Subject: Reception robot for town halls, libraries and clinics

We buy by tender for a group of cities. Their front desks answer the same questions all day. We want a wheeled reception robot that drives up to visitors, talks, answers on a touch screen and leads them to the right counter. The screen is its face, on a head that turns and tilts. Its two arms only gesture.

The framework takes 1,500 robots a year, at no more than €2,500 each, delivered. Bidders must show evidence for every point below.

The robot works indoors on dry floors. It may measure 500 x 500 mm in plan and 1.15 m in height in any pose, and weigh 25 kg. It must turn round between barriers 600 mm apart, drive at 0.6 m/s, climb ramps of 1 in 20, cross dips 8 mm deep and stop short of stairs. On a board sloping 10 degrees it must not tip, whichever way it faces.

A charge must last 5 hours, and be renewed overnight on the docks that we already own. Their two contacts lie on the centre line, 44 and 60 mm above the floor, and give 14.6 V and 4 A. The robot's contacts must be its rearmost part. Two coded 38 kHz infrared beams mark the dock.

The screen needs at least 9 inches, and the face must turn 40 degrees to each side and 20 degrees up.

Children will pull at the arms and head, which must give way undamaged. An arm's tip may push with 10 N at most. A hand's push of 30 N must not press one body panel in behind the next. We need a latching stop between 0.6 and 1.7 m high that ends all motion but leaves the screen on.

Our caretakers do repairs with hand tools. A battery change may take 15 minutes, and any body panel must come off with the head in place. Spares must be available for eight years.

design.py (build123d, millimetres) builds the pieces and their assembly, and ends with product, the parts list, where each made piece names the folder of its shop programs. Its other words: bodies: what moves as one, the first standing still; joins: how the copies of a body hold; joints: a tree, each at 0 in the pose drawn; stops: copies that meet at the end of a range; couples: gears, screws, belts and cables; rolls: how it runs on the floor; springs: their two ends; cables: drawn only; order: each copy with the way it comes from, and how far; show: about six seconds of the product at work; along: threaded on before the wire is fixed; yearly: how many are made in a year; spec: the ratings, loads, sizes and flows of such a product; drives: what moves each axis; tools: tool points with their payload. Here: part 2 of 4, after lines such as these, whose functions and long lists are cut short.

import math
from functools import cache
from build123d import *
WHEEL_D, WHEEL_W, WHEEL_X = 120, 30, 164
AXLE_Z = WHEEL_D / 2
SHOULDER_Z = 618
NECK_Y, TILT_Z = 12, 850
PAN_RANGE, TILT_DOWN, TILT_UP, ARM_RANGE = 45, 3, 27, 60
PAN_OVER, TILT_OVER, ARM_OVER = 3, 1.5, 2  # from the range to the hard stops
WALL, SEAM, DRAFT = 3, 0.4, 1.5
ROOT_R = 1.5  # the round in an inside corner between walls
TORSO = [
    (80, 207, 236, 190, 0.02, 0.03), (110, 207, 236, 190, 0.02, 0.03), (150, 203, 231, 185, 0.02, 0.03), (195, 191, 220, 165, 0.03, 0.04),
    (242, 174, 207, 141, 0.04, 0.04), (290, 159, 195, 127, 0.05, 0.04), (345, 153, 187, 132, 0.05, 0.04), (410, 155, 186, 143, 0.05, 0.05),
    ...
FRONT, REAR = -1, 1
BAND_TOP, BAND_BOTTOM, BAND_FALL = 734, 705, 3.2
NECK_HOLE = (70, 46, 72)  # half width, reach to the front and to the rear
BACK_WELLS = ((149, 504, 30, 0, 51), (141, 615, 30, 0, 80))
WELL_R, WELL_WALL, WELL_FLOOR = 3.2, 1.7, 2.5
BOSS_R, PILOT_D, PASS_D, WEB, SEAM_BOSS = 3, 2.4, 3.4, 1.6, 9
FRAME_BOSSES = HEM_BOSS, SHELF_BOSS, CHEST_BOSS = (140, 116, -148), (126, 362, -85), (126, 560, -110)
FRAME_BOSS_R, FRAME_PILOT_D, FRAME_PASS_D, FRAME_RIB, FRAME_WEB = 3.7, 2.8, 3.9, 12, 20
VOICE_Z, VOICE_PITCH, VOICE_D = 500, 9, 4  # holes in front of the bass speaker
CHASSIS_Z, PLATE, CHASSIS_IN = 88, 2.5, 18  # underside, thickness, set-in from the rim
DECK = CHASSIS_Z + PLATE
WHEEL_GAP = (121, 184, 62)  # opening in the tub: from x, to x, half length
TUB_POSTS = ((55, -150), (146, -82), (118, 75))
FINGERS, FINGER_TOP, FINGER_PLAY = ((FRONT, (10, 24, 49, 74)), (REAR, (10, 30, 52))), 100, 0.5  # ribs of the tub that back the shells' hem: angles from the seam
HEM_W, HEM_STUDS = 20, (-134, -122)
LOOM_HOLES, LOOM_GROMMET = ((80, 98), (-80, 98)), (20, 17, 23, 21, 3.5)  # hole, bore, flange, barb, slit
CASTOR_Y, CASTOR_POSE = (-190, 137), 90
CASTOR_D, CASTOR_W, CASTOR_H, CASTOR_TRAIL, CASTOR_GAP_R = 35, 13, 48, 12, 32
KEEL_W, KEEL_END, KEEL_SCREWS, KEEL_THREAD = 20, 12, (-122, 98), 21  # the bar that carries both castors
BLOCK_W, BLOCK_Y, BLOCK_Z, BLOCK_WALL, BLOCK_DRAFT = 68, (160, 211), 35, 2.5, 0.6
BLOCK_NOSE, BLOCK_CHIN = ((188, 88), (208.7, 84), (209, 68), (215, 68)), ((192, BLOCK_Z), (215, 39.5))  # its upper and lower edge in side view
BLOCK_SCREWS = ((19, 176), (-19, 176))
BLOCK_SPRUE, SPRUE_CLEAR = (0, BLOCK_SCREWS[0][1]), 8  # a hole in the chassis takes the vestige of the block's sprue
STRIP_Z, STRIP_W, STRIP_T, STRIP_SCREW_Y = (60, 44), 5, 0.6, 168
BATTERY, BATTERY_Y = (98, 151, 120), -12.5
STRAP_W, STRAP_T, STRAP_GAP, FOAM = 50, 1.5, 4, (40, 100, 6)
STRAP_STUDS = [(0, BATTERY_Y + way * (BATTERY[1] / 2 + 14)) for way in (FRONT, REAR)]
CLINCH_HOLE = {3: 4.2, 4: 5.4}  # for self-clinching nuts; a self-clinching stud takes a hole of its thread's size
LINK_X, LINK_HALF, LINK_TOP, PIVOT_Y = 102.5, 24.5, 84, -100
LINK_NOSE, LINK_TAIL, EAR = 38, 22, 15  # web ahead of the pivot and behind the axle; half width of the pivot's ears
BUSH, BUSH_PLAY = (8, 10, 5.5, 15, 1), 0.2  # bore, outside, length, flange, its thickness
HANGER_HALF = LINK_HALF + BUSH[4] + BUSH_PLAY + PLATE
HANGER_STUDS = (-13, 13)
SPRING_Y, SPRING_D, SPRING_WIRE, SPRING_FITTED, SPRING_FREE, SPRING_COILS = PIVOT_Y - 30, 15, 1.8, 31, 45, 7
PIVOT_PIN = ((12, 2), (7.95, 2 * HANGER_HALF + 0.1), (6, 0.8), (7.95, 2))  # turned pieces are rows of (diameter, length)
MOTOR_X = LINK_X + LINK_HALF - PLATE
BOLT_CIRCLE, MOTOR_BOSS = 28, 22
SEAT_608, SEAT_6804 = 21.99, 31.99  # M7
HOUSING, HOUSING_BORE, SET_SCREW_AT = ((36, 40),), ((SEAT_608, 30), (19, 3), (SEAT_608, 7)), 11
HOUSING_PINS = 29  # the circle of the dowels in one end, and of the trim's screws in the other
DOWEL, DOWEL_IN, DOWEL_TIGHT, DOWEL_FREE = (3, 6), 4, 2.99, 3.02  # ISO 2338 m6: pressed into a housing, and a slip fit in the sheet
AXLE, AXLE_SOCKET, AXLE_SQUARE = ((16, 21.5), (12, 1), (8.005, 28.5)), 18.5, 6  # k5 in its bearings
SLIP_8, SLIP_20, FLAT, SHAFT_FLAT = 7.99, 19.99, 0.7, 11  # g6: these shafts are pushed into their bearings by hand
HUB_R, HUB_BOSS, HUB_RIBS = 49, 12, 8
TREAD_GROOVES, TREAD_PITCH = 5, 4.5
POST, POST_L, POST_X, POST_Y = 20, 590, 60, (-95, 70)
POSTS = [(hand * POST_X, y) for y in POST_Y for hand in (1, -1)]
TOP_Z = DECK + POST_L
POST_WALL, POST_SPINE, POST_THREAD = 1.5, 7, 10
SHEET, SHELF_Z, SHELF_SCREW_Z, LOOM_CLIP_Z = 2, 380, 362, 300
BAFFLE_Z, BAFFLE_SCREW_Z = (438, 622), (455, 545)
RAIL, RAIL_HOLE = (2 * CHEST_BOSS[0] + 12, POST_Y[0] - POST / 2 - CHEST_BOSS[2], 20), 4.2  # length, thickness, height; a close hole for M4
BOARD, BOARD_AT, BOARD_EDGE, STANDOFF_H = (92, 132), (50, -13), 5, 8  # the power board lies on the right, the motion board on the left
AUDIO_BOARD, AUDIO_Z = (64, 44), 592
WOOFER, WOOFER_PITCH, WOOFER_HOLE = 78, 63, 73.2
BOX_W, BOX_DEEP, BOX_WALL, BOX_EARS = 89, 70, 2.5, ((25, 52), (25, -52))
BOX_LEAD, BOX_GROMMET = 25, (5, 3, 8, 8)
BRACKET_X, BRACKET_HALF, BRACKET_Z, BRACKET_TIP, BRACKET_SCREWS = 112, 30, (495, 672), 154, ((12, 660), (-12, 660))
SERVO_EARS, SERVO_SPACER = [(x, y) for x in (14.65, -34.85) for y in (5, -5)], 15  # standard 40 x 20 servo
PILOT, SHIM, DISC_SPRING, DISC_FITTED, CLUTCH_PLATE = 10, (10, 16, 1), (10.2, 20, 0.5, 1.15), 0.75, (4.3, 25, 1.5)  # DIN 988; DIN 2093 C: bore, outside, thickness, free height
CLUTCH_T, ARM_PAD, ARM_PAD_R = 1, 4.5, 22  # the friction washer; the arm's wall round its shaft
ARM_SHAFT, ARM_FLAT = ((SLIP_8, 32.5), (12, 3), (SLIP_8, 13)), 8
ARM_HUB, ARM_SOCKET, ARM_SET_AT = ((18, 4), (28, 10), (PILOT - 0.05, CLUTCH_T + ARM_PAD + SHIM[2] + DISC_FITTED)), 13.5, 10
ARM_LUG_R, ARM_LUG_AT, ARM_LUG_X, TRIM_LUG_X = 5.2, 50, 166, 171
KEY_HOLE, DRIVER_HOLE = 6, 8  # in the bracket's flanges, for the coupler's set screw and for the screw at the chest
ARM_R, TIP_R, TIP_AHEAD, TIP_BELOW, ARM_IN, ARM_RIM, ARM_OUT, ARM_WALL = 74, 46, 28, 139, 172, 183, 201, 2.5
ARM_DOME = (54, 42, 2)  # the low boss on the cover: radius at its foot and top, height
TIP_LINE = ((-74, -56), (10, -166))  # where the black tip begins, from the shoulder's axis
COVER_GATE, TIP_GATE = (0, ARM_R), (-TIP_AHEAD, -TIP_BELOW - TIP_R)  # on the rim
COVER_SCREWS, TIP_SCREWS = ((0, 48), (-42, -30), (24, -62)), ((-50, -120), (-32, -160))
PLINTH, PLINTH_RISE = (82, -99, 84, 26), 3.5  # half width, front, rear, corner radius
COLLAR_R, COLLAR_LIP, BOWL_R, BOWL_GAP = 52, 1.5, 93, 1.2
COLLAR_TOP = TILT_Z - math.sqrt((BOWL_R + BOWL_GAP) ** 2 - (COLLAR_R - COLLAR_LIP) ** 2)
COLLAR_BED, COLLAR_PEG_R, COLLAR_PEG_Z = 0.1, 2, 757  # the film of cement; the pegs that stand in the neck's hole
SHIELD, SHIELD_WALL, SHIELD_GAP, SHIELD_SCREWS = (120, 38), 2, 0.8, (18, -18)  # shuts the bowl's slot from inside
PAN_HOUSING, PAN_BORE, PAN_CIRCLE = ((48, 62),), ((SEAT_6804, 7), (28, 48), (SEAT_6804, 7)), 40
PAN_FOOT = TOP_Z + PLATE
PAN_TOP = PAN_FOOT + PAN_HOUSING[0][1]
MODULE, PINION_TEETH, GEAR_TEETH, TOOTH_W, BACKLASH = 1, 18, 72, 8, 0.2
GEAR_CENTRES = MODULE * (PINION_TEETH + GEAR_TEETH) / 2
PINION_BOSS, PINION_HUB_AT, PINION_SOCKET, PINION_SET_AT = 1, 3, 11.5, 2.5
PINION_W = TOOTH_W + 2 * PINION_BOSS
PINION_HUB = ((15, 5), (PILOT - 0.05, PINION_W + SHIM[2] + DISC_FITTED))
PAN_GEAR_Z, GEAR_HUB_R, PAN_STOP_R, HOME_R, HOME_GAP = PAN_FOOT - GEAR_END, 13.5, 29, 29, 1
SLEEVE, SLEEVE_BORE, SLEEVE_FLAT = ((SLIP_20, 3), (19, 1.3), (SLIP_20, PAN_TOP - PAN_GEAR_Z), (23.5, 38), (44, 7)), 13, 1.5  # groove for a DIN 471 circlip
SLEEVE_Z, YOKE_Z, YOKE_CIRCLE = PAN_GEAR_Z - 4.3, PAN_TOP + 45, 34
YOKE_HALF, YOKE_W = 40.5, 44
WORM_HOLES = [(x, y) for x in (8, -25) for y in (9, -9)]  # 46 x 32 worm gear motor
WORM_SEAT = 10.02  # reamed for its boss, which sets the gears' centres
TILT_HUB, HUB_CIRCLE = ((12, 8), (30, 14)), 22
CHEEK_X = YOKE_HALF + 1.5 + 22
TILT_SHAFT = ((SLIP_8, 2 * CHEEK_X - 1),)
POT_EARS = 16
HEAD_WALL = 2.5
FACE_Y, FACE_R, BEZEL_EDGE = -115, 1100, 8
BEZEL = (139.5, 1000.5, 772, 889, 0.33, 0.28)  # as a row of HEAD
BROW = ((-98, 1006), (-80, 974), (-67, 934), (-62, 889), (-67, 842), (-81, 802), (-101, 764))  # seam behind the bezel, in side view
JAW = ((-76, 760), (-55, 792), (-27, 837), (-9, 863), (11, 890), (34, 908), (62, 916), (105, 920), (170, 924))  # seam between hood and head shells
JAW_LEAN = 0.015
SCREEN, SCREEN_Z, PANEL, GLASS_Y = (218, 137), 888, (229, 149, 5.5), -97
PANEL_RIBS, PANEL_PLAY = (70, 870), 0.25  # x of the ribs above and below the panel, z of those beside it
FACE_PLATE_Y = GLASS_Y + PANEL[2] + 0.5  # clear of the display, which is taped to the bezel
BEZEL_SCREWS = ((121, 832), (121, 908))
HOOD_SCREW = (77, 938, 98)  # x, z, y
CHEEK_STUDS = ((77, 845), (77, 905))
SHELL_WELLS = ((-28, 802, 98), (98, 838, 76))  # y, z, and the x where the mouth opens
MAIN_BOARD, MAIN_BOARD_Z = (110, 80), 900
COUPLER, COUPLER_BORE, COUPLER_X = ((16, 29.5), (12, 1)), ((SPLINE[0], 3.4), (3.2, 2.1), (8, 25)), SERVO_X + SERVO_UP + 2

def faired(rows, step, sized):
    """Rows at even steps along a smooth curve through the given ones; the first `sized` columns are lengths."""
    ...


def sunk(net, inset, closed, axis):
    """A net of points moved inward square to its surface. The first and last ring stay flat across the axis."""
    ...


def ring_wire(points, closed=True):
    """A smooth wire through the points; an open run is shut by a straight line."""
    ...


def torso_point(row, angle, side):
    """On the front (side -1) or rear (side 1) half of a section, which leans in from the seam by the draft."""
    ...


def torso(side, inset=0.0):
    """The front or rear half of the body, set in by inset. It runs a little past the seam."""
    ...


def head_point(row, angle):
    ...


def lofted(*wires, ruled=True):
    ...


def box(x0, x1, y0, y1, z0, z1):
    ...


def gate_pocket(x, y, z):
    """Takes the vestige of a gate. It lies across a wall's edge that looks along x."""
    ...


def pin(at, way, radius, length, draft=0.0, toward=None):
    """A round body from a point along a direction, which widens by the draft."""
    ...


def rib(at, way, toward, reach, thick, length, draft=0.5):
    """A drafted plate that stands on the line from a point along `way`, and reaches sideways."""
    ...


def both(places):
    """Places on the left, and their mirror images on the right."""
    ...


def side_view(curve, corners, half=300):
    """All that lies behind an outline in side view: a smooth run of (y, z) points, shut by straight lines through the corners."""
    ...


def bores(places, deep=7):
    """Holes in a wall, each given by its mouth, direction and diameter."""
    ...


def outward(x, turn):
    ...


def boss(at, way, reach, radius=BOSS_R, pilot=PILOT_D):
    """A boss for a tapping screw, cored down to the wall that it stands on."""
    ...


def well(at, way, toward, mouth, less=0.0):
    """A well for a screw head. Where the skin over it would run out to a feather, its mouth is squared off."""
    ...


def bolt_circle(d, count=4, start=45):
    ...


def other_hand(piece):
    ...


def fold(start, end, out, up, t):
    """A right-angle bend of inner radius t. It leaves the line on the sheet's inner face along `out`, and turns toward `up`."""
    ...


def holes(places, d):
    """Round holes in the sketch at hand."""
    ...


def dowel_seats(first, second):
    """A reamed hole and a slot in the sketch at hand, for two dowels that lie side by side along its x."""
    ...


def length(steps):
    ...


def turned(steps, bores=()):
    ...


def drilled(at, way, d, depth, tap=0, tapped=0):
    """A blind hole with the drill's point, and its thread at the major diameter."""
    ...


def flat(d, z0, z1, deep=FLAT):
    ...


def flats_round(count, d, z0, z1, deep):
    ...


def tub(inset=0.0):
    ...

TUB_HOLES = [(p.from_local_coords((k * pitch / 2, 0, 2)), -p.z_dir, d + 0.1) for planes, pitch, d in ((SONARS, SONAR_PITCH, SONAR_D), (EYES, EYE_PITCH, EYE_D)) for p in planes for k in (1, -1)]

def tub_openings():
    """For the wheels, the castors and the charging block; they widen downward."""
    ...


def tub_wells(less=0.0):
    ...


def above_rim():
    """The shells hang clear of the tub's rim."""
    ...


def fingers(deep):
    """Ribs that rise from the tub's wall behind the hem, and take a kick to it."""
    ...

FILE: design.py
def make_base_tub(sensor_holes=True):
    with BuildPart() as base:
        add(tub())
        add(above_rim(), mode=Mode.SUBTRACT)
        add(tub(WALL).cut(*[pin((x, y, CHASSIS_Z), (0, 0, -1), 6.4, 62, 1) for x, y in both(TUB_POSTS)], *fingers(60)), mode=Mode.SUBTRACT)
        add(fingers(FINGER_TOP - CHASSIS_Z))
        add([*tub_wells(), *tub_openings().solids()], mode=Mode.SUBTRACT)
        if sensor_holes:
            add(bores(TUB_HOLES, 8), mode=Mode.SUBTRACT)
    return base.part


HEM_PLACES = both([(HEM_BOSS[0], y) for y in HEM_STUDS])


def make_chassis():
    half, front, rear = (v - CHASSIS_IN for v in TORSO[0][1:4])
    with BuildPart() as chassis:
        with BuildSketch(Plane.XY.offset(CHASSIS_Z)):
            with BuildLine():
                ThreePointArc((half - 2, -40), (0, -front), (2 - half, -40))
                ThreePointArc((half - 8, 40), (0, rear), (8 - half, 40))
                Line((half - 2, -40), (half - 8, 40))
                Line((2 - half, -40), (8 - half, 40))
            make_face()
            with Locations((0, rear)):
                RectangleRounded(BLOCK_W, 28, 4)  # tongue for the charging block
            with Locations(*both([(WHEEL_X + 20, 0)])):
                RectangleRounded(WHEEL_W + 48, 2 * WHEEL_GAP[2] - 4, 6, mode=Mode.SUBTRACT)
            with Locations(*both([(LINK_X, SPRING_Y + 1.5)])):
                SlotOverall(11, 7, rotation=90, mode=Mode.SUBTRACT)
            holes(POSTS, 5.5)
            holes([(0, y) for y in CASTOR_Y + KEEL_SCREWS], 9)
            holes(both([(LINK_X + x, PIVOT_Y) for x in HANGER_STUDS]), 4.5)
            holes(BLOCK_SCREWS, PASS_D)
            holes([BLOCK_SPRUE], SPRUE_CLEAR)
            holes(LOOM_HOLES, LOOM_GROMMET[0])
            holes(both(TUB_POSTS), CLINCH_HOLE[4])
            holes(STRAP_STUDS + HEM_PLACES, 4)
        extrude(amount=PLATE)
    return chassis.part


KEEL_Y = (CASTOR_Y[0] - KEEL_END, CASTOR_Y[1] + KEEL_END)


def make_keel():
    """Takes the castors' knocks along the whole chassis."""
    with BuildPart() as keel:
        with BuildSketch(Plane.XY.offset(CASTOR_H)):
            with Locations((0, sum(KEEL_Y) / 2)):
                Rectangle(KEEL_W, KEEL_Y[1] - KEEL_Y[0])
            holes([(0, y) for y in CASTOR_Y], 8)  # tapped M8
        extrude(amount=CHASSIS_Z - CASTOR_H)
        add([drilled((0, y, CHASSIS_Z), (0, 0, -1), 6.8, KEEL_THREAD + 2, 8, KEEL_THREAD) for y in KEEL_SCREWS], mode=Mode.SUBTRACT)
    return keel.part


def make_hem_bracket():
    """Ties the front shell's hem to the chassis; its slot leaves the shell's height free."""
    t, (_, z, y) = SHEET, HEM_BOSS
    with BuildPart() as bracket:
        with BuildSketch(Plane.XY.offset(DECK)):
            with Locations((0, y + 2 * t)):
                Rectangle(HEM_W, HEM_STUDS[-1] + 7 - y - 2 * t, align=(Align.CENTER, Align.MIN))
            holes([(0, at) for at in HEM_STUDS], 4.5)
        extrude(amount=t)
        add(fold((-HEM_W / 2, y + 2 * t, DECK + t), (HEM_W / 2, y + 2 * t, DECK + t), (0, -1, 0), (0, 0, 1), t))
        with BuildSketch(Plane.XZ.offset(-y)) as upright:
            with Locations((0, DECK + 2 * t)):
                Rectangle(HEM_W, z + 9 - DECK - 2 * t, align=(Align.CENTER, Align.MIN))
            fillet(upright.vertices().group_by(Axis.Y)[-1], 4)
            with Locations((0, z)):
                SlotCenterToCenter(3, FRAME_PASS_D, rotation=90, mode=Mode.SUBTRACT)
        extrude(amount=-t)
    return bracket.part


def block_growth(z):
    return (CHASSIS_Z - z) * math.tan(math.radians(BLOCK_DRAFT))


def block_body(inset=0.0):
    with BuildPart() as body:
        with BuildSketch(Plane.XY.offset(CHASSIS_Z - inset)):
            with Locations((0, sum(BLOCK_Y) / 2)):
                RectangleRounded(BLOCK_W - 2 * inset, BLOCK_Y[1] - BLOCK_Y[0] - 2 * inset, 4 - inset)
        extrude(amount=BLOCK_Z - CHASSIS_Z, taper=-BLOCK_DRAFT)
        nose = [(y - inset, z - inset) for y, z in BLOCK_NOSE]
        add(side_view(nose[:2], (*nose[2:], (230, nose[-1][1]), (230, 100), (nose[0][0], 100))), mode=Mode.SUBTRACT)
    return body.part


def under_chin(lift=0.0):
    (y0, z0), (y1, z1) = BLOCK_CHIN
    return side_view(((y0, z0 + lift), (y1, z1 + lift)), ((260, z1 + lift), (260, 0), (100, 0), (100, z0 + lift)))


BLOCK_PILOTS = [((hand * (BLOCK_W / 2 + 1), STRIP_SCREW_Y, z), (-hand, 0, 0), 1.7) for z in STRIP_Z for hand in (1, -1)]
BLOCK_PILOT_DEEP = 8


def make_charging_block(pilots=True):
    bosses = [pin((x, y, CHASSIS_Z - 11), (0, 0, 1), BOSS_R, 10, 0.6) for x, y in BLOCK_SCREWS]
    pads = [rib((hand * (BLOCK_W / 2 - 8.5), STRIP_SCREW_Y, BLOCK_Z + 4), (0, 0, 1), (hand, 0, 0), 7.3, 4.4, CHASSIS_Z - BLOCK_Z - 5, BLOCK_DRAFT) for hand in (1, -1)]  # cover the points of the contacts' screws
    with BuildPart() as room:
        add(block_body(BLOCK_WALL))
        fillet(room.edges().filter_by_position(Axis.Z, BLOCK_NOSE[-1][1], CHASSIS_Z), BLOCK_WALL / 2)
    with BuildPart() as block:
        add(block_body())
        add([room.part.cut(*bosses, *pads), under_chin()], mode=Mode.SUBTRACT)
        add([pin((x, y, CHASSIS_Z - 12), (0, 0, 1), PILOT_D / 2, 13) for x, y in BLOCK_SCREWS], mode=Mode.SUBTRACT)
        if pilots:
            add(bores(BLOCK_PILOTS, BLOCK_PILOT_DEEP), mode=Mode.SUBTRACT)
    return block.part


def contact_strip(z):
    """Wraps the block, and is screwed to it at both ends; its charging lead is soldered to the right end."""
    half, back, t = BLOCK_W / 2 + block_growth(z - STRIP_W / 2), BLOCK_Y[1] + block_growth(z - STRIP_W / 2), STRIP_T
    with BuildPart() as strip:
        with BuildSketch(Plane.XY.offset(z - STRIP_W / 2)):
            with Locations((0, back - 50)):
                RectangleRounded(2 * (half + t), 2 * (50 + t), 4 + t)
                RectangleRounded(2 * half, 100, 4, mode=Mode.SUBTRACT)
            with Locations((0, STRIP_SCREW_Y - 54)):
                Rectangle(100, 100, mode=Mode.SUBTRACT)
        extrude(amount=STRIP_W)
        add(pin((-50, STRIP_SCREW_Y, z), (1, 0, 0), 1.2, 100), mode=Mode.SUBTRACT)
    return strip.part


def make_upper_contact():
    return contact_strip(STRIP_Z[0])


def make_lower_contact():
    return contact_strip(STRIP_Z[1])


STRAP_TOP = DECK + BATTERY[2] + STRAP_GAP


def make_battery_strap():
    """Presses the battery down through a foam pad and stops it fore and aft; the posts stop it sideways."""
    half, t, x = BATTERY[1] / 2 + 1.5, STRAP_T, STRAP_W / 2
    with BuildPart() as strap:
        add(box(-x, x, BATTERY_Y + t - half, BATTERY_Y + half - t, STRAP_TOP, STRAP_TOP + t))
        for way in (FRONT, REAR):
            top_end, inner, outer, foot, toe = (BATTERY_Y + way * (half + out) for out in (-t, 0, t, 2 * t, 20))
            add(fold((-x, top_end, STRAP_TOP), (x, top_end, STRAP_TOP), (0, way, 0), (0, 0, -1), t))
            add(box(-x, x, inner, outer, DECK + 2 * t, STRAP_TOP - t))
            add(fold((-x, outer, DECK + 2 * t), (x, outer, DECK + 2 * t), (0, 0, -1), (0, way, 0), t))
            add(box(-x, x, foot, toe, DECK, DECK + t))
        add([pin((*at, DECK), (0, 0, 1), 2.5, t) for at in STRAP_STUDS], mode=Mode.SUBTRACT)
    return strap.part


# ================================================================ wheel drives
def pivot_ear(x, top, d):
    """A leg that hangs from a bend and carries the pivot."""
    with BuildPart() as ear:
        with BuildSketch(Plane.YZ.offset(x)) as outline:
            with Locations((PIVOT_Y, AXLE_Z - 12)):
                Rectangle(2 * EAR, top - AXLE_Z + 12, align=(Align.CENTER, Align.MIN))
            fillet(outline.vertices().group_by(Axis.Y)[0], 8)
            holes([(PIVOT_Y, AXLE_Z)], d)
        extrude(amount=PLATE)
    return ear.part


@cache
def make_left_link():
    """Swings on the hanger and carries motor and bearing housing. The spring lifts its nose, which presses the wheel down."""
    t, inner, outer, under, hang = PLATE, LINK_X - LINK_HALF, LINK_X + LINK_HALF, LINK_TOP - PLATE, LINK_TOP - 2 * PLATE
    with BuildPart() as link:
        with BuildSketch(Plane.XY.offset(under)):
            Polygon((inner + 2 * t, PIVOT_Y - EAR), (LINK_X - 9, PIVOT_Y - LINK_NOSE), (LINK_X + 9, PIVOT_Y - LINK_NOSE), (outer - 2 * t, PIVOT_Y - EAR),
                    (outer - 2 * t, LINK_TAIL), (LINK_X - 9, LINK_TAIL), (inner + 2 * t, PIVOT_Y + EAR), align=None)
            holes([(LINK_X, SPRING_Y)], 5)  # tapped M5
        extrude(amount=t)
        add(fold((outer - 2 * t, PIVOT_Y - EAR, under), (outer - 2 * t, LINK_TAIL, under), (1, 0, 0), (0, 0, -1), t))
        add(fold((inner + 2 * t, PIVOT_Y - EAR, under), (inner + 2 * t, PIVOT_Y + EAR, under), (-1, 0, 0), (0, 0, -1), t))
        add(pivot_ear(inner, hang, BUSH[1]))
        with BuildSketch(Plane.YZ.offset(MOTOR_X)) as side:
            Polygon((PIVOT_Y - EAR, hang), (PIVOT_Y - EAR, AXLE_Z - 12), (-LINK_TAIL, AXLE_Z - 20), (LINK_TAIL, AXLE_Z - 20), (LINK_TAIL, hang), align=None)
            fillet([v for v in side.vertices() if v.Y < AXLE_Z], 8)
            holes([(PIVOT_Y, AXLE_Z)], BUSH[1])
            holes([(0, AXLE_Z)], MOTOR_BOSS + 0.2)
            with Locations((0, AXLE_Z)):
                for turn in (45, -45):
                    SlotCenterToCenter(BOLT_CIRCLE, PASS_D, rotation=turn, mode=Mode.SUBTRACT)  # notches for the motor's screws
        extrude(amount=t)
    return link.part


def make_right_link():
    return other_hand(make_left_link())


def make_link_hanger():
    t, under = PLATE, CHASSIS_Z - PLATE
    with BuildPart() as hanger:
        with BuildSketch(Plane.XY.offset(under)):
            with Locations((0, PIVOT_Y)):
                Rectangle(2 * HANGER_HALF - 4 * t, 2 * EAR)
            holes([(x, PIVOT_Y) for x in HANGER_STUDS], 4)
        extrude(amount=t)
        for hand in (1, -1):
            x = hand * (HANGER_HALF - 2 * t)
            add(fold((x, PIVOT_Y - EAR, under), (x, PIVOT_Y + EAR, under), (hand, 0, 0), (0, 0, -1), t))
            add(pivot_ear(hand * HANGER_HALF - t * (hand > 0), under - t, BUSH[0]))
    return hanger.part


def make_pivot_pin():
    return turned(PIVOT_PIN)


def make_wheel_spring():
    with BuildPart() as spring:
        with BuildSketch():
            Circle(SPRING_D / 2)
            holes([(0, 0)], SPRING_D - 2 * SPRING_WIRE)
        extrude(amount=SPRING_FITTED)
    return spring.part


def dowel_holes(circle):
    return [drilled((x, y, 0), (0, 0, 1), DOWEL_TIGHT, DOWEL_IN + 1) for x, y in bolt_circle(circle, 2, 0)]


def make_bearing_housing():
    """Two 608 bearings, for a wheel or an arm. The side hole lets the key reach the set screw; dowels and threads serve at the shoulder."""
    with BuildPart() as housing:
        add(turned(HOUSING, HOUSING_BORE))
        with Locations(*bolt_circle(BOLT_CIRCLE)):
            Cylinder(PASS_D / 2, 2 * length(HOUSING), mode=Mode.SUBTRACT)
        add(pin((0, 0, SET_SCREW_AT), (1, 0, 0), KEY_HOLE / 2, HOUSING[0][0]), mode=Mode.SUBTRACT)
        add(dowel_holes(HOUSING_PINS), mode=Mode.SUBTRACT)
        add([drilled((x, y, length(HOUSING)), (0, 0, -1), 2.5, 9, 3, 7) for x, y in bolt_circle(HOUSING_PINS, 2, 90)], mode=Mode.SUBTRACT)
    return housing.part


SQUARE_FROM, SQUARE_DEEP = length(AXLE) - HUB_BOSS + 0.5, (AXLE[-1][0] - AXLE_SQUARE) / 2


def make_wheel_axle():
    with BuildPart() as axle:
        add(turned(AXLE))
        add(drilled((0, 0, 0), (0, 0, 1), 8, AXLE_SOCKET), mode=Mode.SUBTRACT)  # takes the motor's shaft
        add(drilled((0, 0, length(AXLE)), (0, 0, -1), 3.3, 12, 4, 10), mode=Mode.SUBTRACT)
        add(pin((0, 0, SET_SCREW_AT - 0.5), (1, 0, 0), 2, 10), mode=Mode.SUBTRACT)  # tapped M4
        add(flats_round(4, AXLE[-1][0], SQUARE_FROM, length(AXLE), SQUARE_DEEP), mode=Mode.SUBTRACT)  # the square that drives the wheel
    return axle.part


def hub_room(grow=0.0):
    return pin((0, 0, WHEEL_W / 2 - WALL + grow), (0, 0, -1), HUB_R - WALL - 1 + grow, WHEEL_W, 1)


def make_wheel_hub():
    """A dished disc, open toward the motor; z = 0 is the middle of the tread."""
    top = WHEEL_W / 2
    with BuildPart() as hub:
        add(pin((0, 0, top), (0, 0, -1), HUB_R - 0.5, WHEEL_W, 1))
        add(hub_room(), mode=Mode.SUBTRACT)
        add(pin((0, 0, top - HUB_BOSS + 1), (0, 0, 1), 7, HUB_BOSS - 2, 1))
        add(pin((0, 0, top - HUB_BOSS), (0, 0, 1), 6, 2))
        add([rib((x, y, top - 8), (0, 0, 1), (x, y, 0), HUB_R - 8, 1.8, 6, 1) for x, y in bolt_circle(12, HUB_RIBS)])
        with BuildSketch():
            Circle(4.1)
            Rectangle(AXLE_SQUARE + 0.1, AXLE_SQUARE + 0.1, mode=Mode.INTERSECT)
        extrude(amount=WHEEL_W, mode=Mode.SUBTRACT)
    return hub.part


def make_tyre():
    top, r = WHEEL_W / 2, WHEEL_D / 2
    with BuildPart() as tyre:
        with BuildSketch(Plane.XZ) as section:
            Polygon((HUB_R - 0.5 + WHEEL_W * math.tan(math.radians(1)), -top), (r, 0.5 - top), (r, top - 0.5), (HUB_R - 0.5, top), align=None)
            fillet(section.vertices().group_by(Axis.X)[-1], 3)
            with Locations((r, 0)):
                with GridLocations(0, TREAD_PITCH, 1, TREAD_GROOVES):
                    Trapezoid(2.4, 3, 75, rotation=90, mode=Mode.SUBTRACT)
        revolve(axis=Axis.Z)
    return tyre.part


# ================================================================ frame
def post_section():
    """A 20 mm square profile. Its screw port lies in a solid spine, through which the cross screws clamp. Gives its outline, and its voids."""
    half, inner = POST / 2, POST / 2 - POST_WALL
    voids = [[(hand * x, y) for x, y in ((POST_SPINE / 2, -inner), (inner, -inner), (inner, inner), (POST_SPINE / 2, inner))] for hand in (1, -1)]
    return [(x * c - y * s, x * s + y * c) for c, s in ((1, 0), (0, 1), (-1, 0), (0, -1)) for x, y in ((half, half - 0.8), (half - 0.8, half))], voids


POST_HOLE = SHELF_SCREW_Z - DECK
POST_THREADS = [(side, z - DECK) for side, heights in ((REAR, (LOOM_CLIP_Z, *BAFFLE_SCREW_Z)), (FRONT, CHEST_BOSS[1:2])) for z in heights]


def make_post():
    outline, voids = post_section()
    with BuildPart() as post:
        with BuildSketch():
            Polygon(*outline, align=None)
            for void in voids:
                Polygon(*void, align=None, mode=Mode.SUBTRACT)
            holes([(0, 0)], 4.2)
        extrude(amount=POST_L)
        add([pin((0, 0, 0), (0, 0, 1), 2.5, 16), pin((0, 0, POST_L), (0, 0, -1), 2.5, 16)], mode=Mode.SUBTRACT)  # tapped M5
        add(pin((0, -POST, POST_HOLE), (0, 1, 0), 2.25, 2 * POST), mode=Mode.SUBTRACT)
        add([drilled((0, side * POST / 2, z), (0, -side, 0), 3.3, POST + 1, 4, POST_THREAD) for side, z in POST_THREADS], mode=Mode.SUBTRACT)  # tapped M4
    return post.part


def make_chest_rail():
    """Lies across the front posts. The front shell hangs on its ends, close to the shoulders and the neck, which it must meet."""
    x, z, y = CHEST_BOSS
    with BuildPart() as rail:
        with BuildSketch(Plane.XZ.offset(-y)):
            with Locations((0, z)):
                Rectangle(RAIL[0], RAIL[2])
            holes(both([(POST_X, z)]), RAIL_HOLE)
            holes(both([(x, z)]), FRAME_PASS_D)
        extrude(amount=-RAIL[1])
    return rail.part


def corners(size, edge=BOARD_EDGE, at=(0, 0)):
    return [(at[0] + i * (size[0] / 2 - edge), at[1] + k * (size[1] / 2 - edge)) for i in (1, -1) for k in (1, -1)]


BOARD_POSTS = both(corners(BOARD, at=BOARD_AT))


def make_shelf():
    """Hangs between the posts and carries the boards; the front shell is screwed to the ends of its front flange."""
    t, front, rear, wide, narrow = SHEET, POST_Y[0] + POST / 2, POST_Y[1] - POST / 2, SHELF_BOSS[0] + 8, POST_X + POST / 2
    with BuildPart() as shelf:
        with BuildSketch(Plane.XY.offset(SHELF_Z)):
            left = [(wide, front + 2 * t), (102, -50), (102, rear - 3 * t), (narrow, rear - 2 * t)]
            Polygon(*left, *[(-x, y) for x, y in left[::-1]], align=None)
            holes(BOARD_POSTS, 4.2)
        extrude(amount=t)
        for y, way, half in ((front, -1, wide), (rear, 1, narrow)):
            add(fold((-half, y - way * 2 * t, SHELF_Z), (half, y - way * 2 * t, SHELF_Z), (0, way, 0), (0, 0, -1), t))
            add(box(-half, half, y, y - way * t, SHELF_SCREW_Z - 9, SHELF_Z - t))
        add([pin((x, front, SHELF_SCREW_Z), (0, 1, 0), CLINCH_HOLE[4] / 2, rear - front) for x in (POST_X, -POST_X)], mode=Mode.SUBTRACT)
        with BuildSketch(Plane.XZ.offset(-front)):
            with Locations(*both([SHELF_BOSS[:2]])):
                SlotCenterToCenter(2, FRAME_PASS_D, rotation=90)  # leaves the shell's height free
        extrude(amount=-t, mode=Mode.SUBTRACT)
    return shelf.part


BAFFLE_Y = POST_Y[1] + POST / 2
WOOFER_SCREWS = corners((WOOFER_PITCH, WOOFER_PITCH), 0, (0, VOICE_Z))
BOX_SCREWS = [(x, VOICE_Z + z) for x, z in both(BOX_EARS)]
AUDIO_POSTS = corners(AUDIO_BOARD, at=(0, AUDIO_Z))


def make_baffle():
    with BuildPart() as baffle:
        with BuildSketch(Plane.XZ.offset(-BAFFLE_Y)):
            with Locations((0, sum(BAFFLE_Z) / 2)):
                RectangleRounded(2 * POST_X + POST, BAFFLE_Z[1] - BAFFLE_Z[0], 6)
            holes([(0, VOICE_Z)], WOOFER_HOLE)
            holes(both([(POST_X, z) for z in BAFFLE_SCREW_Z]), 4.5)
            holes(AUDIO_POSTS, 4.2)
            holes(WOOFER_SCREWS + BOX_SCREWS, CLINCH_HOLE[3])
        extrude(amount=-SHEET)
    return baffle.part


def box_body(inset=0.0):
    with BuildPart() as body:
        with BuildSketch(Plane.XY.offset(-inset)):
            RectangleRounded(BOX_W - 2 * inset, BOX_W - 2 * inset, 14 - inset)
        extrude(amount=BOX_DEEP, taper=1.5)
        fillet(body.edges().group_by(Axis.Z)[-1], ROOT_R + BOX_WALL - inset)
    return body.part


def make_speaker_box():
    """The shut room behind the bass speaker; z = 0 lies on the baffle."""
    with BuildPart() as case:
        add(box_body())
        with BuildSketch():
            RectangleRounded(2 * BOX_EARS[0][0] + 14, 2 * BOX_EARS[0][1] + 14, 7)
            holes(both(BOX_EARS), PASS_D)
        extrude(amount=BOX_WALL)
        fillet([edge for edge in case.edges().filter_by_position(Axis.Z, BOX_WALL - 0.1, BOX_WALL + 0.1) if abs(edge.center().Y) < BOX_W / 2], ROOT_R)
        add(box_body(BOX_WALL), mode=Mode.SUBTRACT)
        with Locations((0, BOX_LEAD, BOX_DEEP)):
            Cylinder(BOX_GROMMET[0] / 2, 3 * BOX_WALL, mode=Mode.SUBTRACT)
    return case.part


PAN_MOTOR = Plane((0, NECK_Y - GEAR_CENTRES, PAN_FOOT), (0, 1, 0), (0, 0, -1))
PAN_SCREWS = [(x, NECK_Y + y) for x, y in bolt_circle(PAN_CIRCLE)]
PAN_DOWELS = [(x, NECK_Y + y) for x, y in bolt_circle(PAN_CIRCLE, 2, 0)]

PAN_MOTOR_SCREWS = [tuple(PAN_MOTOR.from_local_coords(p))[:2] for p in WORM_HOLES]
PAN_STOP, HOME_AT = (0, NECK_Y + PAN_STOP_R), (HOME_R, NECK_Y)
TOP_LOOM_HOLE = (30, -78)


def make_shoulder_plate():
    t, root, half = PLATE, BRACKET_X - 2 * PLATE, BRACKET_HALF + 15
    with BuildPart() as plate:
        with BuildSketch(Plane.XY.offset(TOP_Z)) as outline:
            left = [(POST_X + 12, POST_Y[0] - 12), (root, -half), (root, half), (POST_X + 12, POST_Y[1] + 12)]
            Polygon(*left, *[(-x, y) for x, y in left[::-1]], align=None)
            fillet([v for v in outline.vertices() if abs(v.X) < root - 1], 6)
            holes(POSTS, 5.5)
            holes([(0, NECK_Y)], 26)
            holes([tuple(PAN_MOTOR.origin)[:2]], WORM_SEAT)
            dowel_seats(*PAN_DOWELS)
            holes(PAN_SCREWS + PAN_MOTOR_SCREWS, PASS_D)
            holes([TOP_LOOM_HOLE], LOOM_GROMMET[0])
            holes([HOME_AT], 6.2)
            holes([PAN_STOP], 5.3)
        extrude(amount=t)
        for hand in (1, -1):
            add(fold((hand * root, -half, TOP_Z), (hand * root, half, TOP_Z), (hand, 0, 0), (0, 0, -1), t))
            add(box(hand * BRACKET_X, hand * (BRACKET_X - t), -half, half, BRACKET_SCREWS[0][1] - 8, TOP_Z - t))
        add([pin((-BRACKET_X, y, z), (1, 0, 0), CLINCH_HOLE[4] / 2, 2 * BRACKET_X) for y, z in BRACKET_SCREWS], mode=Mode.SUBTRACT)
    return plate.part


# ================================================================ shoulders and arms
def make_servo_bracket():
    """A channel that carries servo and bearing housing; the back panel is screwed to its rear flange."""
    t, root, (z0, z1) = SHEET, BRACKET_HALF - 2 * SHEET, BRACKET_Z
    with BuildPart() as bracket:
        with BuildSketch(Plane.YZ.offset(BRACKET_X)):
            with Locations((0, (z0 + z1) / 2)):
                Rectangle(2 * root, z1 - z0)
            holes([(0, SHOULDER_Z)], COUPLER[0][0] + 2)
            holes(BRACKET_SCREWS, 4.5)
            holes([(y, SHOULDER_Z + z) for z, y in SERVO_EARS], 3)
            holes([(y, SHOULDER_Z + z) for z, y in bolt_circle(BOLT_CIRCLE)], CLINCH_HOLE[3])
            dowel_seats(*[(y, SHOULDER_Z + z) for y, z in bolt_circle(HOUSING_PINS, 2, 0)])
        extrude(amount=t)
        for side in (FRONT, REAR):
            add(fold((BRACKET_X + t, side * root, z0), (BRACKET_X + t, side * root, z1), (0, side, 0), (1, 0, 0), t))
            add(box(BRACKET_X + 2 * t, BRACKET_TIP, side * BRACKET_HALF, side * (BRACKET_HALF - t), z0, z1))
        add([pin((x, -y, z), (0, 1, 0), CLINCH_HOLE[3] / 2, 2 * y) for x, z, y, *_ in BACK_WELLS], mode=Mode.SUBTRACT)
        for x, z, d in ((BRACKET_X + t + SET_SCREW_AT, SHOULDER_Z, KEY_HOLE), (*CHEST_BOSS[:2], DRIVER_HOLE)):
            add(pin((x, -BRACKET_HALF, z), (0, 1, 0), d / 2, 2 * BRACKET_HALF), mode=Mode.SUBTRACT)
    return bracket.part


def make_arm_shaft():
    """Both flats lie on one side, which clocks the arm's hub to the servo."""
    with BuildPart() as shaft:
        add(turned(ARM_SHAFT))
        add([flat(SLIP_8, 0, SHAFT_FLAT), flat(SLIP_8, length(ARM_SHAFT) - ARM_FLAT, length(ARM_SHAFT))], mode=Mode.SUBTRACT)
    return shaft.part


def make_arm_hub():
    """Carries the arm's clutch. A straight key reaches its set screw between arm and body."""
    with BuildPart() as hub:
        add(turned(ARM_HUB))
        add(drilled((0, 0, 0), (0, 0, 1), 8.02, ARM_SOCKET), mode=Mode.SUBTRACT)
        Cone(4.5, 4, 0.5, align=(Align.CENTER, Align.CENTER, Align.MIN), mode=Mode.SUBTRACT)
        add([pin((0, 0, ARM_SOCKET), (0, 0, 1), 2, length(ARM_HUB)), pin((0, 0, ARM_SET_AT), (1, 0, 0), 2, ARM_HUB[1][0])], mode=Mode.SUBTRACT)  # tapped M4
    return hub.part


def make_clutch_washer():
    with BuildPart() as washer:
        with BuildSketch():
            Circle(ARM_HUB[1][0] / 2)
            holes([(0, 0)], PILOT + 0.4)
        extrude(amount=CLUTCH_T)
    return washer.part


@cache
def paddle(to, edge, inset=0.0):
    """Half of the arm's body, from its rim to its inner or outer face, about the shoulder's axis. Set in, it runs past the rim."""
    way, span = math.copysign(1, to - ARM_RIM), math.hypot(TIP_AHEAD, TIP_BELOW)
    aim, lean = math.atan2(-TIP_BELOW, -TIP_AHEAD), math.acos((ARM_R - TIP_R) / span)

    def on(centre, r, angle):
        return centre[0] + (r - inset) * math.cos(angle), centre[1] + (r - inset) * math.sin(angle)

    with BuildPart() as half:
        with BuildSketch(Plane.YZ.offset(ARM_RIM + way * (SEAM / 4 - inset))):
            with BuildLine():
                shoulder = ThreePointArc(*[on((0, 0), ARM_R, aim + a) for a in (lean, math.pi, -lean)])
                tip = ThreePointArc(*[on((-TIP_AHEAD, -TIP_BELOW), TIP_R, aim + a) for a in (lean, 0, -lean)])
                Line(shoulder @ 0, tip @ 0)
                Line(shoulder @ 1, tip @ 1)
            make_face()
        extrude(amount=abs(to - ARM_RIM) - SEAM / 4, dir=(way, 0, 0), taper=3)
        fillet(half.faces().sort_by(Axis.X)[-1 if way > 0 else 0].edges(), edge - inset)
    return half.part


def past_tip_line(side):
    """All on the tip's side (1) or on the shoulder's side (-1) of the line between them, drafted."""
    a, b = (Vector(ARM_RIM, *p) for p in TIP_LINE)
    across = Vector(1, 0, 0).cross(b - a).normalized() * -side
    plane = Plane(a + across * SEAM / 4, b - a, across - Vector(0.012, 0, 0))
    return Solid.make_box(800, 200, 300, Plane(plane.from_local_coords((-400, -100, 0)), plane.x_dir, plane.z_dir))


ARM_SEAT = ARM_OUT - ARM_WALL - 10.5


def arm_outside(inset=0.0):
    return paddle(ARM_OUT, 17, inset).fuse(Solid.make_cone(*ARM_DOME, Plane.YZ.offset(ARM_OUT - inset)))


def arm_skin(side, screws):
    with BuildPart() as skin:
        add(arm_outside())
        add(arm_outside(ARM_WALL), mode=Mode.SUBTRACT)
        add(past_tip_line(side), mode=Mode.INTERSECT)
        add([boss((ARM_SEAT, y, z), (1, 0, 0), ARM_OUT - ARM_SEAT - 0.5) for y, z in screws])
    return skin.part


@cache
def make_left_arm_cover():
    return arm_skin(-1, COVER_SCREWS)


@cache
def make_left_arm_tip():
    return arm_skin(1, TIP_SCREWS)


def arm_screw_wells(less=0.0):
    return [well((ARM_SEAT, y, z), (-1, 0, 0), (0, 1, 0), 40, less) for y, z in COVER_SCREWS + TIP_SCREWS]


def arm_gate_pockets():
    return [gate_pocket(ARM_RIM - SEAM / 4, *gate) for gate in (COVER_GATE, TIP_GATE)]


def arm_lug(wall=0.0):
    return pin((ARM_LUG_X + wall, -ARM_LUG_AT, 0), (1, 0, 0), ARM_LUG_R - wall, ARM_IN + 2 - ARM_LUG_X, 1)


@cache
def make_left_arm_back():
    with BuildPart() as back:
        add(paddle(ARM_IN, 6))
        add(paddle(ARM_IN, 6, ARM_WALL), mode=Mode.SUBTRACT)
        add([pin((ARM_SEAT, y, z), (-1, 0, 0), WELL_R + 2, ARM_SEAT - ARM_IN - 1, 0.8) for y, z in COVER_SCREWS + TIP_SCREWS])
        add(Solid.make_cone(ARM_PAD_R + 9, ARM_PAD_R, ARM_PAD - 1.5, Plane.YZ.offset(ARM_IN + 1.5)))
        add([rib((ARM_IN + 8, y, z), (-1, 0, 0), (0, y, z), 22, WEB, ARM_WALL + 4, 1) for y, z in bolt_circle(34, 6, 0)])
        add(arm_lug())
        add([*arm_screw_wells(), arm_lug(ARM_WALL), *arm_gate_pockets()], mode=Mode.SUBTRACT)
        add(pin((ARM_IN, 0, 0), (1, 0, 0), PILOT / 2 + 0.1, ARM_PAD), mode=Mode.SUBTRACT)
    return back.part


def make_right_arm_cover():
    return other_hand(make_left_arm_cover())


def make_right_arm_tip():
    return other_hand(make_left_arm_tip())


def make_right_arm_back():
    return other_hand(make_left_arm_back())


# ================================================================ neck
@cache
def shoulder_top(inset):
    """The top of the body in one piece, for the collar to lie on."""
    rows = [row for row in faired(TORSO, 17, 4) if row[0] > BAND_BOTTOM]
    net = [[torso_point(row, a, REAR) for a in range(90, 180, 10)] + [torso_point(row, a, FRONT) for a in range(180, 0, -10)] + [torso_point(row, a, REAR) for a in range(0, 90, 10)] for row in rows]
    return Solid.make_loft([ring_wire(ring) for ring in sunk(net, inset, True, Vector(0, 0, 1))])


def about_neck(*outline):
    with BuildPart() as body:
        with BuildSketch(Plane.XZ):
            Polygon(*outline, align=None)
        revolve(axis=Axis.Z)
    return body.part.moved(Rot(0, 0, 90)).moved(Pos(0, NECK_Y, 0))


def collar_well(grow=0.0):
    """The room inside the collar, whose lip the bowl passes."""
    lip = COLLAR_R - COLLAR_LIP + grow
    return about_neck((0, 750), (lip + 5, 750), (lip, COLLAR_TOP), (lip, 810), (0, 810))


def plinth_outline():
    half, front, rear, radius = PLINTH
    with BuildPart() as prism:
        with BuildSketch(Plane.XY.offset(BAND_TOP - 6)):
            with Locations((0, (front + rear) / 2)):
                RectangleRounded(2 * half, rear - front, radius)
        extrude(amount=50, taper=6)
    return prism.part


def collar_half(side):
    """Half of the plinth on the shoulders, and of the collar in which the head's bowl moves. It is cemented to the panel under it."""
    lean, across, along = math.tan(math.radians(1)), NECK_HOLE[0], NECK_HOLE[1 + (side > 0)] + 3
    seam = [(side * (SEAM / 4 + (z - COLLAR_PEG_Z) * lean), z) for z in (720, 780)]
    pegs = both([((across - COLLAR_PEG_R - 0.4) * math.cos(math.radians(30)), side * ((along - COLLAR_PEG_R - 0.4) / 2 - 3))])
    with BuildPart() as collar:
        add(shoulder_top(-PLINTH_RISE))
        add(plinth_outline(), mode=Mode.INTERSECT)
        add(about_neck((0, 755), (COLLAR_R + 7, 755), (COLLAR_R, COLLAR_TOP), (0, COLLAR_TOP)))
        add(side_view(seam, ((side * 200, 780), (side * 200, 720))), mode=Mode.INTERSECT)
        add(torso(side, -COLLAR_BED).cut(*[pin((x, y, COLLAR_PEG_Z), (0, 0, 1), COLLAR_PEG_R, 15, 1) for x, y in pegs]), mode=Mode.SUBTRACT)
        add(collar_well(), mode=Mode.SUBTRACT)
    return collar.part


# The collar is parted at the side seams, so that each shell comes off with the head in place
def make_front_collar():
    return collar_half(FRONT)


def make_rear_collar():
    return collar_half(REAR)


SHIELD_SEAT, SHIELD_IN = YOKE_Z - SLEEVE[-1][1], HEAD_WALL + SHIELD_GAP


def shield_wells(less=0.0):
    return [well((0, NECK_Y + y, SHIELD_SEAT), (0, 0, -1), (1, 0, 0), 40, less) for y in SHIELD_SCREWS]


def make_neck_shield():
    """Hangs under the pan sleeve's flange and lies close behind the bowl's slot, so that no finger enters it."""
    tubes = [pin((0, NECK_Y + y, SHIELD_SEAT), (0, 0, -1), WELL_R + WELL_WALL, 30, 0.6) for y in SHIELD_SCREWS]
    with BuildPart() as shield:
        with BuildSketch(Plane.XY.offset(YOKE_Z)):
            with Locations((0, NECK_Y)):
                SlotOverall(*SHIELD, rotation=90)
        extrude(amount=-40, taper=1)
        add(bowl(SHIELD_IN), mode=Mode.INTERSECT)
        add(bowl(SHIELD_IN + SHIELD_WALL).cut(*tubes), mode=Mode.SUBTRACT)
        add([*shield_wells(), pin((0, NECK_Y, PAN_TOP), (0, 0, 1), SLEEVE[3][0] / 2 + 0.25, 25)], mode=Mode.SUBTRACT)
    return shield.part


def make_pan_housing():
    with BuildPart() as housing:
        add(turned(PAN_HOUSING, PAN_BORE))
        add([drilled((x, y, 0), (0, 0, 1), 2.5, 11, 3, 9) for x, y in bolt_circle(PAN_CIRCLE)], mode=Mode.SUBTRACT)
        add(dowel_holes(PAN_CIRCLE), mode=Mode.SUBTRACT)
    return housing.part


SLEEVE_FLAT_TO = PAN_FOOT - SLEEVE_Z - 0.5


def make_pan_sleeve():
    """The hollow pan axle: the head's cables run through it."""
    with BuildPart() as sleeve:
        add(turned(SLEEVE, ((SLEEVE_BORE, length(SLEEVE)),)))
        add(flats_round(2, SLEEVE[0][0], 0, SLEEVE_FLAT_TO, SLEEVE_FLAT), mode=Mode.SUBTRACT)
        add([pin((x, y, length(SLEEVE)), (0, 0, -1), 2, SLEEVE[-1][1]) for x, y in bolt_circle(YOKE_CIRCLE)], mode=Mode.SUBTRACT)  # tapped M4
        add([pin((0, y, length(SLEEVE)), (0, 0, -1), 1.5, SLEEVE[-1][1]) for y in SHIELD_SCREWS], mode=Mode.SUBTRACT)  # tapped M3
    return sleeve.part


@cache
def toothed(teeth):
    """A spur gear with 20 degree involute teeth, one of them on +x."""
    pitch, pressure = MODULE * teeth / 2, math.radians(20)
    base, root, tip = pitch * math.cos(pressure), pitch - 1.25 * MODULE, pitch + MODULE
    foot = max(base, root)

    def at(r, k, hand):
        angle = math.acos(base / max(r, base))
        half = (math.pi * MODULE - BACKLASH) / (4 * pitch) + math.tan(pressure) - pressure - math.tan(angle) + angle
        return r * math.cos(2 * math.pi * k / teeth + hand * half), r * math.sin(2 * math.pi * k / teeth + hand * half)

    with BuildPart() as gear:
        with BuildSketch():
            with BuildLine():
                for k in range(teeth):
                    for hand in (1, -1):
                        ThreePointArc(at(foot, k, hand), at(pitch, k, hand), at(tip, k, hand))
                        if foot > root:
                            Line(at(root, k, hand), at(foot, k, hand))
                    Line(at(tip, k, -1), at(tip, k, 1))
                    Line(at(root, k, 1), at(root, k + 1, -1))
            make_face()
        extrude(amount=TOOTH_W)
    return gear.part


def gear_pocket(hub_r, less=0.0):
    """Cores out a large gear between its hub and its rim, and leaves a web of 3 mm on top."""
    deep, rim = TOOTH_W - 3 + less, MODULE * GEAR_TEETH / 2 - 4 + less
    pocket = pin((0, 0, deep), (0, 0, -1), rim, deep + 1, 1)
    return pocket.cut(pin((0, 0, -1), (0, 0, 1), hub_r - less, deep + 2, 1)) if hub_r else pocket


def make_pinion():
    """Turns on its hub when the clutch slips; the boss at each end is a friction face."""
    with BuildPart() as pinion:
        add(toothed(PINION_TEETH).moved(Pos(0, 0, PINION_BOSS)))
        for z, way in ((PINION_BOSS, -1), (PINION_BOSS + TOOTH_W, 1)):
            with BuildSketch(Plane.XY.offset(z)):
                Circle(PINION_HUB[0][0] / 2)
            extrude(amount=way * PINION_BOSS, taper=10)
        Cylinder(PILOT / 2 + 0.07, 2 * PINION_W, mode=Mode.SUBTRACT)
    return pinion.part


def make_pinion_hub():
    """Sits on the worm motor's 6 mm D shaft. Its flange is the clutch's face, and passes the large gear's teeth."""
    with BuildPart() as hub:
        add(turned(PINION_HUB))
        add(drilled((0, 0, 0), (0, 0, 1), 6.02, PINION_SOCKET), mode=Mode.SUBTRACT)
        add(pin((0, 0, PINION_SOCKET), (0, 0, 1), 2, PINION_W), mode=Mode.SUBTRACT)  # tapped M4
        add(pin((0, 0, PINION_SET_AT), (1, 0, 0), 1.5, PINION_HUB[0][0]), mode=Mode.SUBTRACT)  # tapped M3
    return hub.part


def make_pan_gear():
    """Two flats drive the sleeve. The arc slot ends on the stop screw; the head of a screw in the boss passes the home sensor."""
    high, bore = PAN_FOOT - PAN_GEAR_Z, SLEEVE[0][0] + 0.1
    with BuildPart() as gear:
        add(toothed(GEAR_TEETH))
        add(gear_pocket(GEAR_HUB_R), mode=Mode.SUBTRACT)
        add(pin((0, 0, high - PLATE - 1), (0, 0, -1), GEAR_HUB_R, high - PLATE - TOOTH_W, 1))
        add(pin((0, 0, high), (0, 0, -1), 11.7, PLATE + 2, 1))  # bears on the lower inner ring
        add(pin((HOME_R, 0, 0), (0, 0, 1), BOSS_R + 0.5, TOOTH_W - 1, 1))
        with BuildSketch():
            Circle(bore / 2)
            Rectangle(bore - 2 * SLEEVE_FLAT, 2 * bore, mode=Mode.INTERSECT)
        extrude(amount=high, taper=-0.5, mode=Mode.SUBTRACT)
        add(pin((0, 0, high - 1), (0, 0, 1), bore / 2 + 0.25, 1), mode=Mode.SUBTRACT)
        add(pin((HOME_R, 0, 0), (0, 0, 1), PILOT_D / 2, TOOTH_W), mode=Mode.SUBTRACT)
        with BuildSketch(Plane.XY.offset(TOOTH_W)):
            SlotArc(Edge.make_circle(PAN_STOP_R, start_angle=90 - PAN_RANGE - PAN_OVER, end_angle=90 + PAN_RANGE + PAN_OVER), 5.6)
        extrude(amount=-3, mode=Mode.SUBTRACT)
    return gear.part


def make_tilt_gear():
    with BuildPart() as gear:
        add(toothed(GEAR_TEETH))
        add(gear_pocket(0), mode=Mode.SUBTRACT)
        with BuildSketch(Plane.XY.offset(TOOTH_W)):
            Circle(TILT_HUB[0][0] / 2 + 0.05)
            with Locations(*bolt_circle(HUB_CIRCLE, 3, 60)):
                Circle(PASS_D / 2)
        extrude(amount=-3, mode=Mode.SUBTRACT)
    return gear.part


TILT_MOTOR = Plane((YOKE_HALF - PLATE, NECK_Y + GEAR_CENTRES, TILT_Z), (0, 0, -1), (1, 0, 0))
TILT_MOTOR_SCREWS = [tuple(TILT_MOTOR.from_local_coords(p))[1:] for p in WORM_HOLES]
POT_SCREWS = [(NECK_Y, TILT_Z + z) for z in (POT_EARS, -POT_EARS)]


def make_yoke():
    """Carries the tilt bearings; the left cheek also carries the motor, the right one the potentiometer."""
    t, root, y0, y1, foot = PLATE, YOKE_HALF - 2 * PLATE, NECK_Y - YOKE_W / 2, NECK_Y + YOKE_W / 2, YOKE_Z + 2 * PLATE
    with BuildPart() as yoke:
        with BuildSketch(Plane.XY.offset(YOKE_Z)):
            with Locations((0, NECK_Y)):
                Rectangle(2 * root, YOKE_W)
                holes([(0, 0)], SLEEVE_BORE + 3)
                holes(bolt_circle(YOKE_CIRCLE), 4.5)
        extrude(amount=t)
        for hand in (1, -1):
            add(fold((hand * root, y0, YOKE_Z + t), (hand * root, y1, YOKE_Z + t), (hand, 0, 0), (0, 0, 1), t))
        with BuildSketch(Plane.YZ.offset(YOKE_HALF - t)) as cheek:
            Polygon((y0, foot), (y1, foot), (y1, foot + 12), (NECK_Y + GEAR_CENTRES + 16, TILT_Z - 16), (NECK_Y + GEAR_CENTRES + 16, TILT_Z + 32), (y0, TILT_Z + 32), align=None)
            fillet([v for v in cheek.vertices() if v.Y > foot + 1], 6)
            holes([(NECK_Y, TILT_Z)], SEAT_608)
            holes([(NECK_Y + GEAR_CENTRES, TILT_Z)], WORM_SEAT)
            holes(TILT_MOTOR_SCREWS, PASS_D)
        extrude(amount=t)
        with BuildSketch(Plane.YZ.offset(-YOKE_HALF)) as cheek:
            Polygon((y0, foot), (y1, foot), (y1, TILT_Z + 23), (y0, TILT_Z + 23), align=None)
            fillet([v for v in cheek.vertices() if v.Y > foot + 1], 6)
            holes([(NECK_Y, TILT_Z)], SEAT_608)
            holes(POT_SCREWS, PASS_D)
        extrude(amount=t)
    return yoke.part


def make_tilt_shaft():
    with BuildPart() as shaft:
        add(turned(TILT_SHAFT))
        add([flat(SLIP_8, 0, SHAFT_FLAT), flat(SLIP_8, length(TILT_SHAFT) - SHAFT_FLAT, length(TILT_SHAFT))], mode=Mode.SUBTRACT)
    return shaft.part


HUB_SET_AT = length(TILT_HUB) - 6


def make_tilt_hub():
    with BuildPart() as hub:
        add(turned(TILT_HUB, ((8.02, length(TILT_HUB)),)))
        add([pin((x, y, length(TILT_HUB)), (0, 0, -1), 1.5, TILT_HUB[1][1]) for x, y in bolt_circle(HUB_CIRCLE, 3, 60)], mode=Mode.SUBTRACT)  # tapped M3
        add(pin((0, 0, HUB_SET_AT), (1, 0, 0), 2, TILT_HUB[1][0]), mode=Mode.SUBTRACT)  # tapped M4
    return hub.part


# ================================================================ head
HUB_SCREWS = [(NECK_Y + y, TILT_Z + z) for z, y in bolt_circle(HUB_CIRCLE, 3, 60)]
MAIN_POSTS = corners(MAIN_BOARD, 4, (0, MAIN_BOARD_Z))


def make_face_plate():
    """Backs the display, and carries the main board."""
    with BuildPart() as plate:
        with BuildSketch(Plane.XZ.offset(-FACE_PLATE_Y)):
            with Locations((0, SCREEN_Z)):
                RectangleRounded(2 * BEZEL_SCREWS[0][0] + 12, PANEL[1] - 10, 14)
            with Locations((0, 838)):
                SlotOverall(50, 16, mode=Mode.SUBTRACT)  # for the display's cable
            holes(both(BEZEL_SCREWS), PASS_D)
            holes(both([HOOD_SCREW[:2]]), 14)  # lets the driver reach the hood's screws
            holes(both(CHEEK_STUDS), 3)
            holes(MAIN_POSTS, 4.2)
        extrude(amount=-SHEET)
    return plate.part


@cache
def make_left_head_bracket():
    """Joins the face plate to a tilt hub, and takes the screws of hood and head shell."""
    t, x, front, (hood_x, hood_z, rear) = SHEET, CHEEK_X, FACE_PLATE_Y + SHEET, HOOD_SCREW
    (z0, z1), (z2, z3) = (CHEEK_STUDS[0][1] - 9, CHEEK_STUDS[1][1] + 9), (hood_z - 10, hood_z + 8)
    (y_low, z_low, _), (y_back, z_back, _) = SHELL_WELLS
    with BuildPart() as bracket:
        with BuildSketch(Plane.YZ.offset(x)):
            Polygon((front + 2 * t, z0), (front + 14, z0), (y_low - 8, z_low - 7), (y_low + 10, z_low - 7), (y_back + 7, z_back - 7), (y_back + 7, z_back + 9), (rear - 14, z2 - 12),
                    (rear - 14, z2), (rear - 2 * t, z2), (rear - 2 * t, z3), (rear - 30, z3), (front + 14, z1), (front + 2 * t, z1), align=None)
            holes([(NECK_Y, TILT_Z)], 9)
            holes(HUB_SCREWS, PASS_D)
            holes([w[:2] for w in SHELL_WELLS], 4.2)
            holes([(-40, 880), (30, 900)], 36)
        extrude(amount=t)
        add(fold((x + t, front + 2 * t, z0), (x + t, front + 2 * t, z1), (0, -1, 0), (1, 0, 0), t))
        add(box(x + 2 * t, x + 21, front, front + t, z0, z1))
        add(fold((x + t, rear - 2 * t, z2), (x + t, rear - 2 * t, z3), (0, 1, 0), (1, 0, 0), t))
        add(box(x + 2 * t, hood_x + 6, rear - t, rear, z2, z3))
        add([pin((u, front, z), (0, 1, 0), PASS_D / 2, t) for u, z in CHEEK_STUDS] + [pin((hood_x, rear, hood_z), (0, -1, 0), PASS_D / 2, t)], mode=Mode.SUBTRACT)
    return bracket.part


def make_right_head_bracket():
    return other_hand(make_left_head_bracket())


def behind_brow(shift=0.0):
    return side_view([(y + shift, z) for y, z in BROW], ((BROW[-1][0], 700), (300, 700), (300, 1100), (BROW[0][0], 1100)))


def under_jaw(shift=0.0, lean=JAW_LEAN):
    """The room of the head shells. It opens toward both sides, so that they come off sideways."""
    wires = []
    for x in (-200, 0, 200):
        by = shift + lean * abs(x) - JAW_LEAN * 130
        run = [Vector(x, y - by / 2, z + by * 0.87) for y, z in JAW]
        shut = [run[-1], Vector(x, 260, JAW[-1][1]), Vector(x, 260, 700), Vector(x, JAW[0][0], 700), run[0]]
        wires.append(Wire([Edge.make_spline(run), *(Edge.make_line(a, b) for a, b in zip(shut, shut[1:]))]))
    return lofted(*wires)


def window(out=0.0):
    """The facets round the display."""
    with BuildPart() as facets:
        for y, dx, dz in ((GLASS_Y - 1.5 + 1.5 * bool(out), 0, 0), (GLASS_Y - 21.5, 41, 15.5)):
            with BuildSketch(Plane.XZ.offset(-y)):
                with Locations((0, SCREEN_Z)):
                    RectangleRounded(SCREEN[0] + 2 * (dx + 1.3 * out * (1 + bool(dx))), SCREEN[1] + 2 * (dz + out * (0.9 + 0.5 * bool(dx))), 1.5 + dz / 2 + out)
        loft()
    return facets.part


@cache
def mask(inset=0.0):
    """The bezel's body: drafted sides, a round edge, and a face that curves across. It ends inside the display's opening."""
    half, top, bottom, *rest = BEZEL
    r = BEZEL_EDGE - inset

    def outline(set_in, back, curved=True):
        points = [head_point((0, half - set_in, top - set_in, bottom + set_in, *rest), a) for a in range(-90, 270, 10)]
        return ring_wire([p + Vector(0, FACE_Y + back + curved * p.X**2 / (2 * FACE_R), 0) for p in points])

    edge = [outline(BEZEL_EDGE + 0.4 - r * math.cos(math.radians(a)), BEZEL_EDGE - r * math.sin(math.radians(a))) for a in (2, 24, 46, 68, 90)]
    rear, window_ring, middle = outline(inset - 1.1, 58, False), outline(38, inset), outline(58, inset, False)
    skins = [Shell.make_loft([rear, edge[0]], True), Shell.make_loft(edge), Shell.make_loft([edge[-1], window_ring, middle], True)]
    return Solid(Shell([Face(rear), *(face for skin in skins for face in skin.faces()), Face(middle)])).fix()


def oblong(size, z, y0, y1, out=0.0, draft=0.0):
    """A round-ended body on the middle of the face, from y0 to y1."""
    with BuildPart() as body:
        with BuildSketch(Plane.XZ.offset(-y0)):
            with Locations((0, z)):
                SlotOverall(size[0] + 2 * out, size[1] + 2 * out)
        extrude(amount=abs(y1 - y0), dir=(0, y1 - y0, 0), taper=-draft)
    return body.part


def panel_ribs():
    """They centre the display behind its opening."""
    (x, z), wide, high = PANEL_RIBS, PANEL[0] / 2 + PANEL_PLAY, PANEL[1] / 2 + PANEL_PLAY
    places = both([(wide, z, 0), (x, SCREEN_Z + high, 90), (x, SCREEN_Z - high, -90)])
    return [rib((u, GLASS_Y + PANEL[2] - 1, v), (0, -1, 0), outward(u, turn), 5, WEB, 22) for u, v, turn in places]
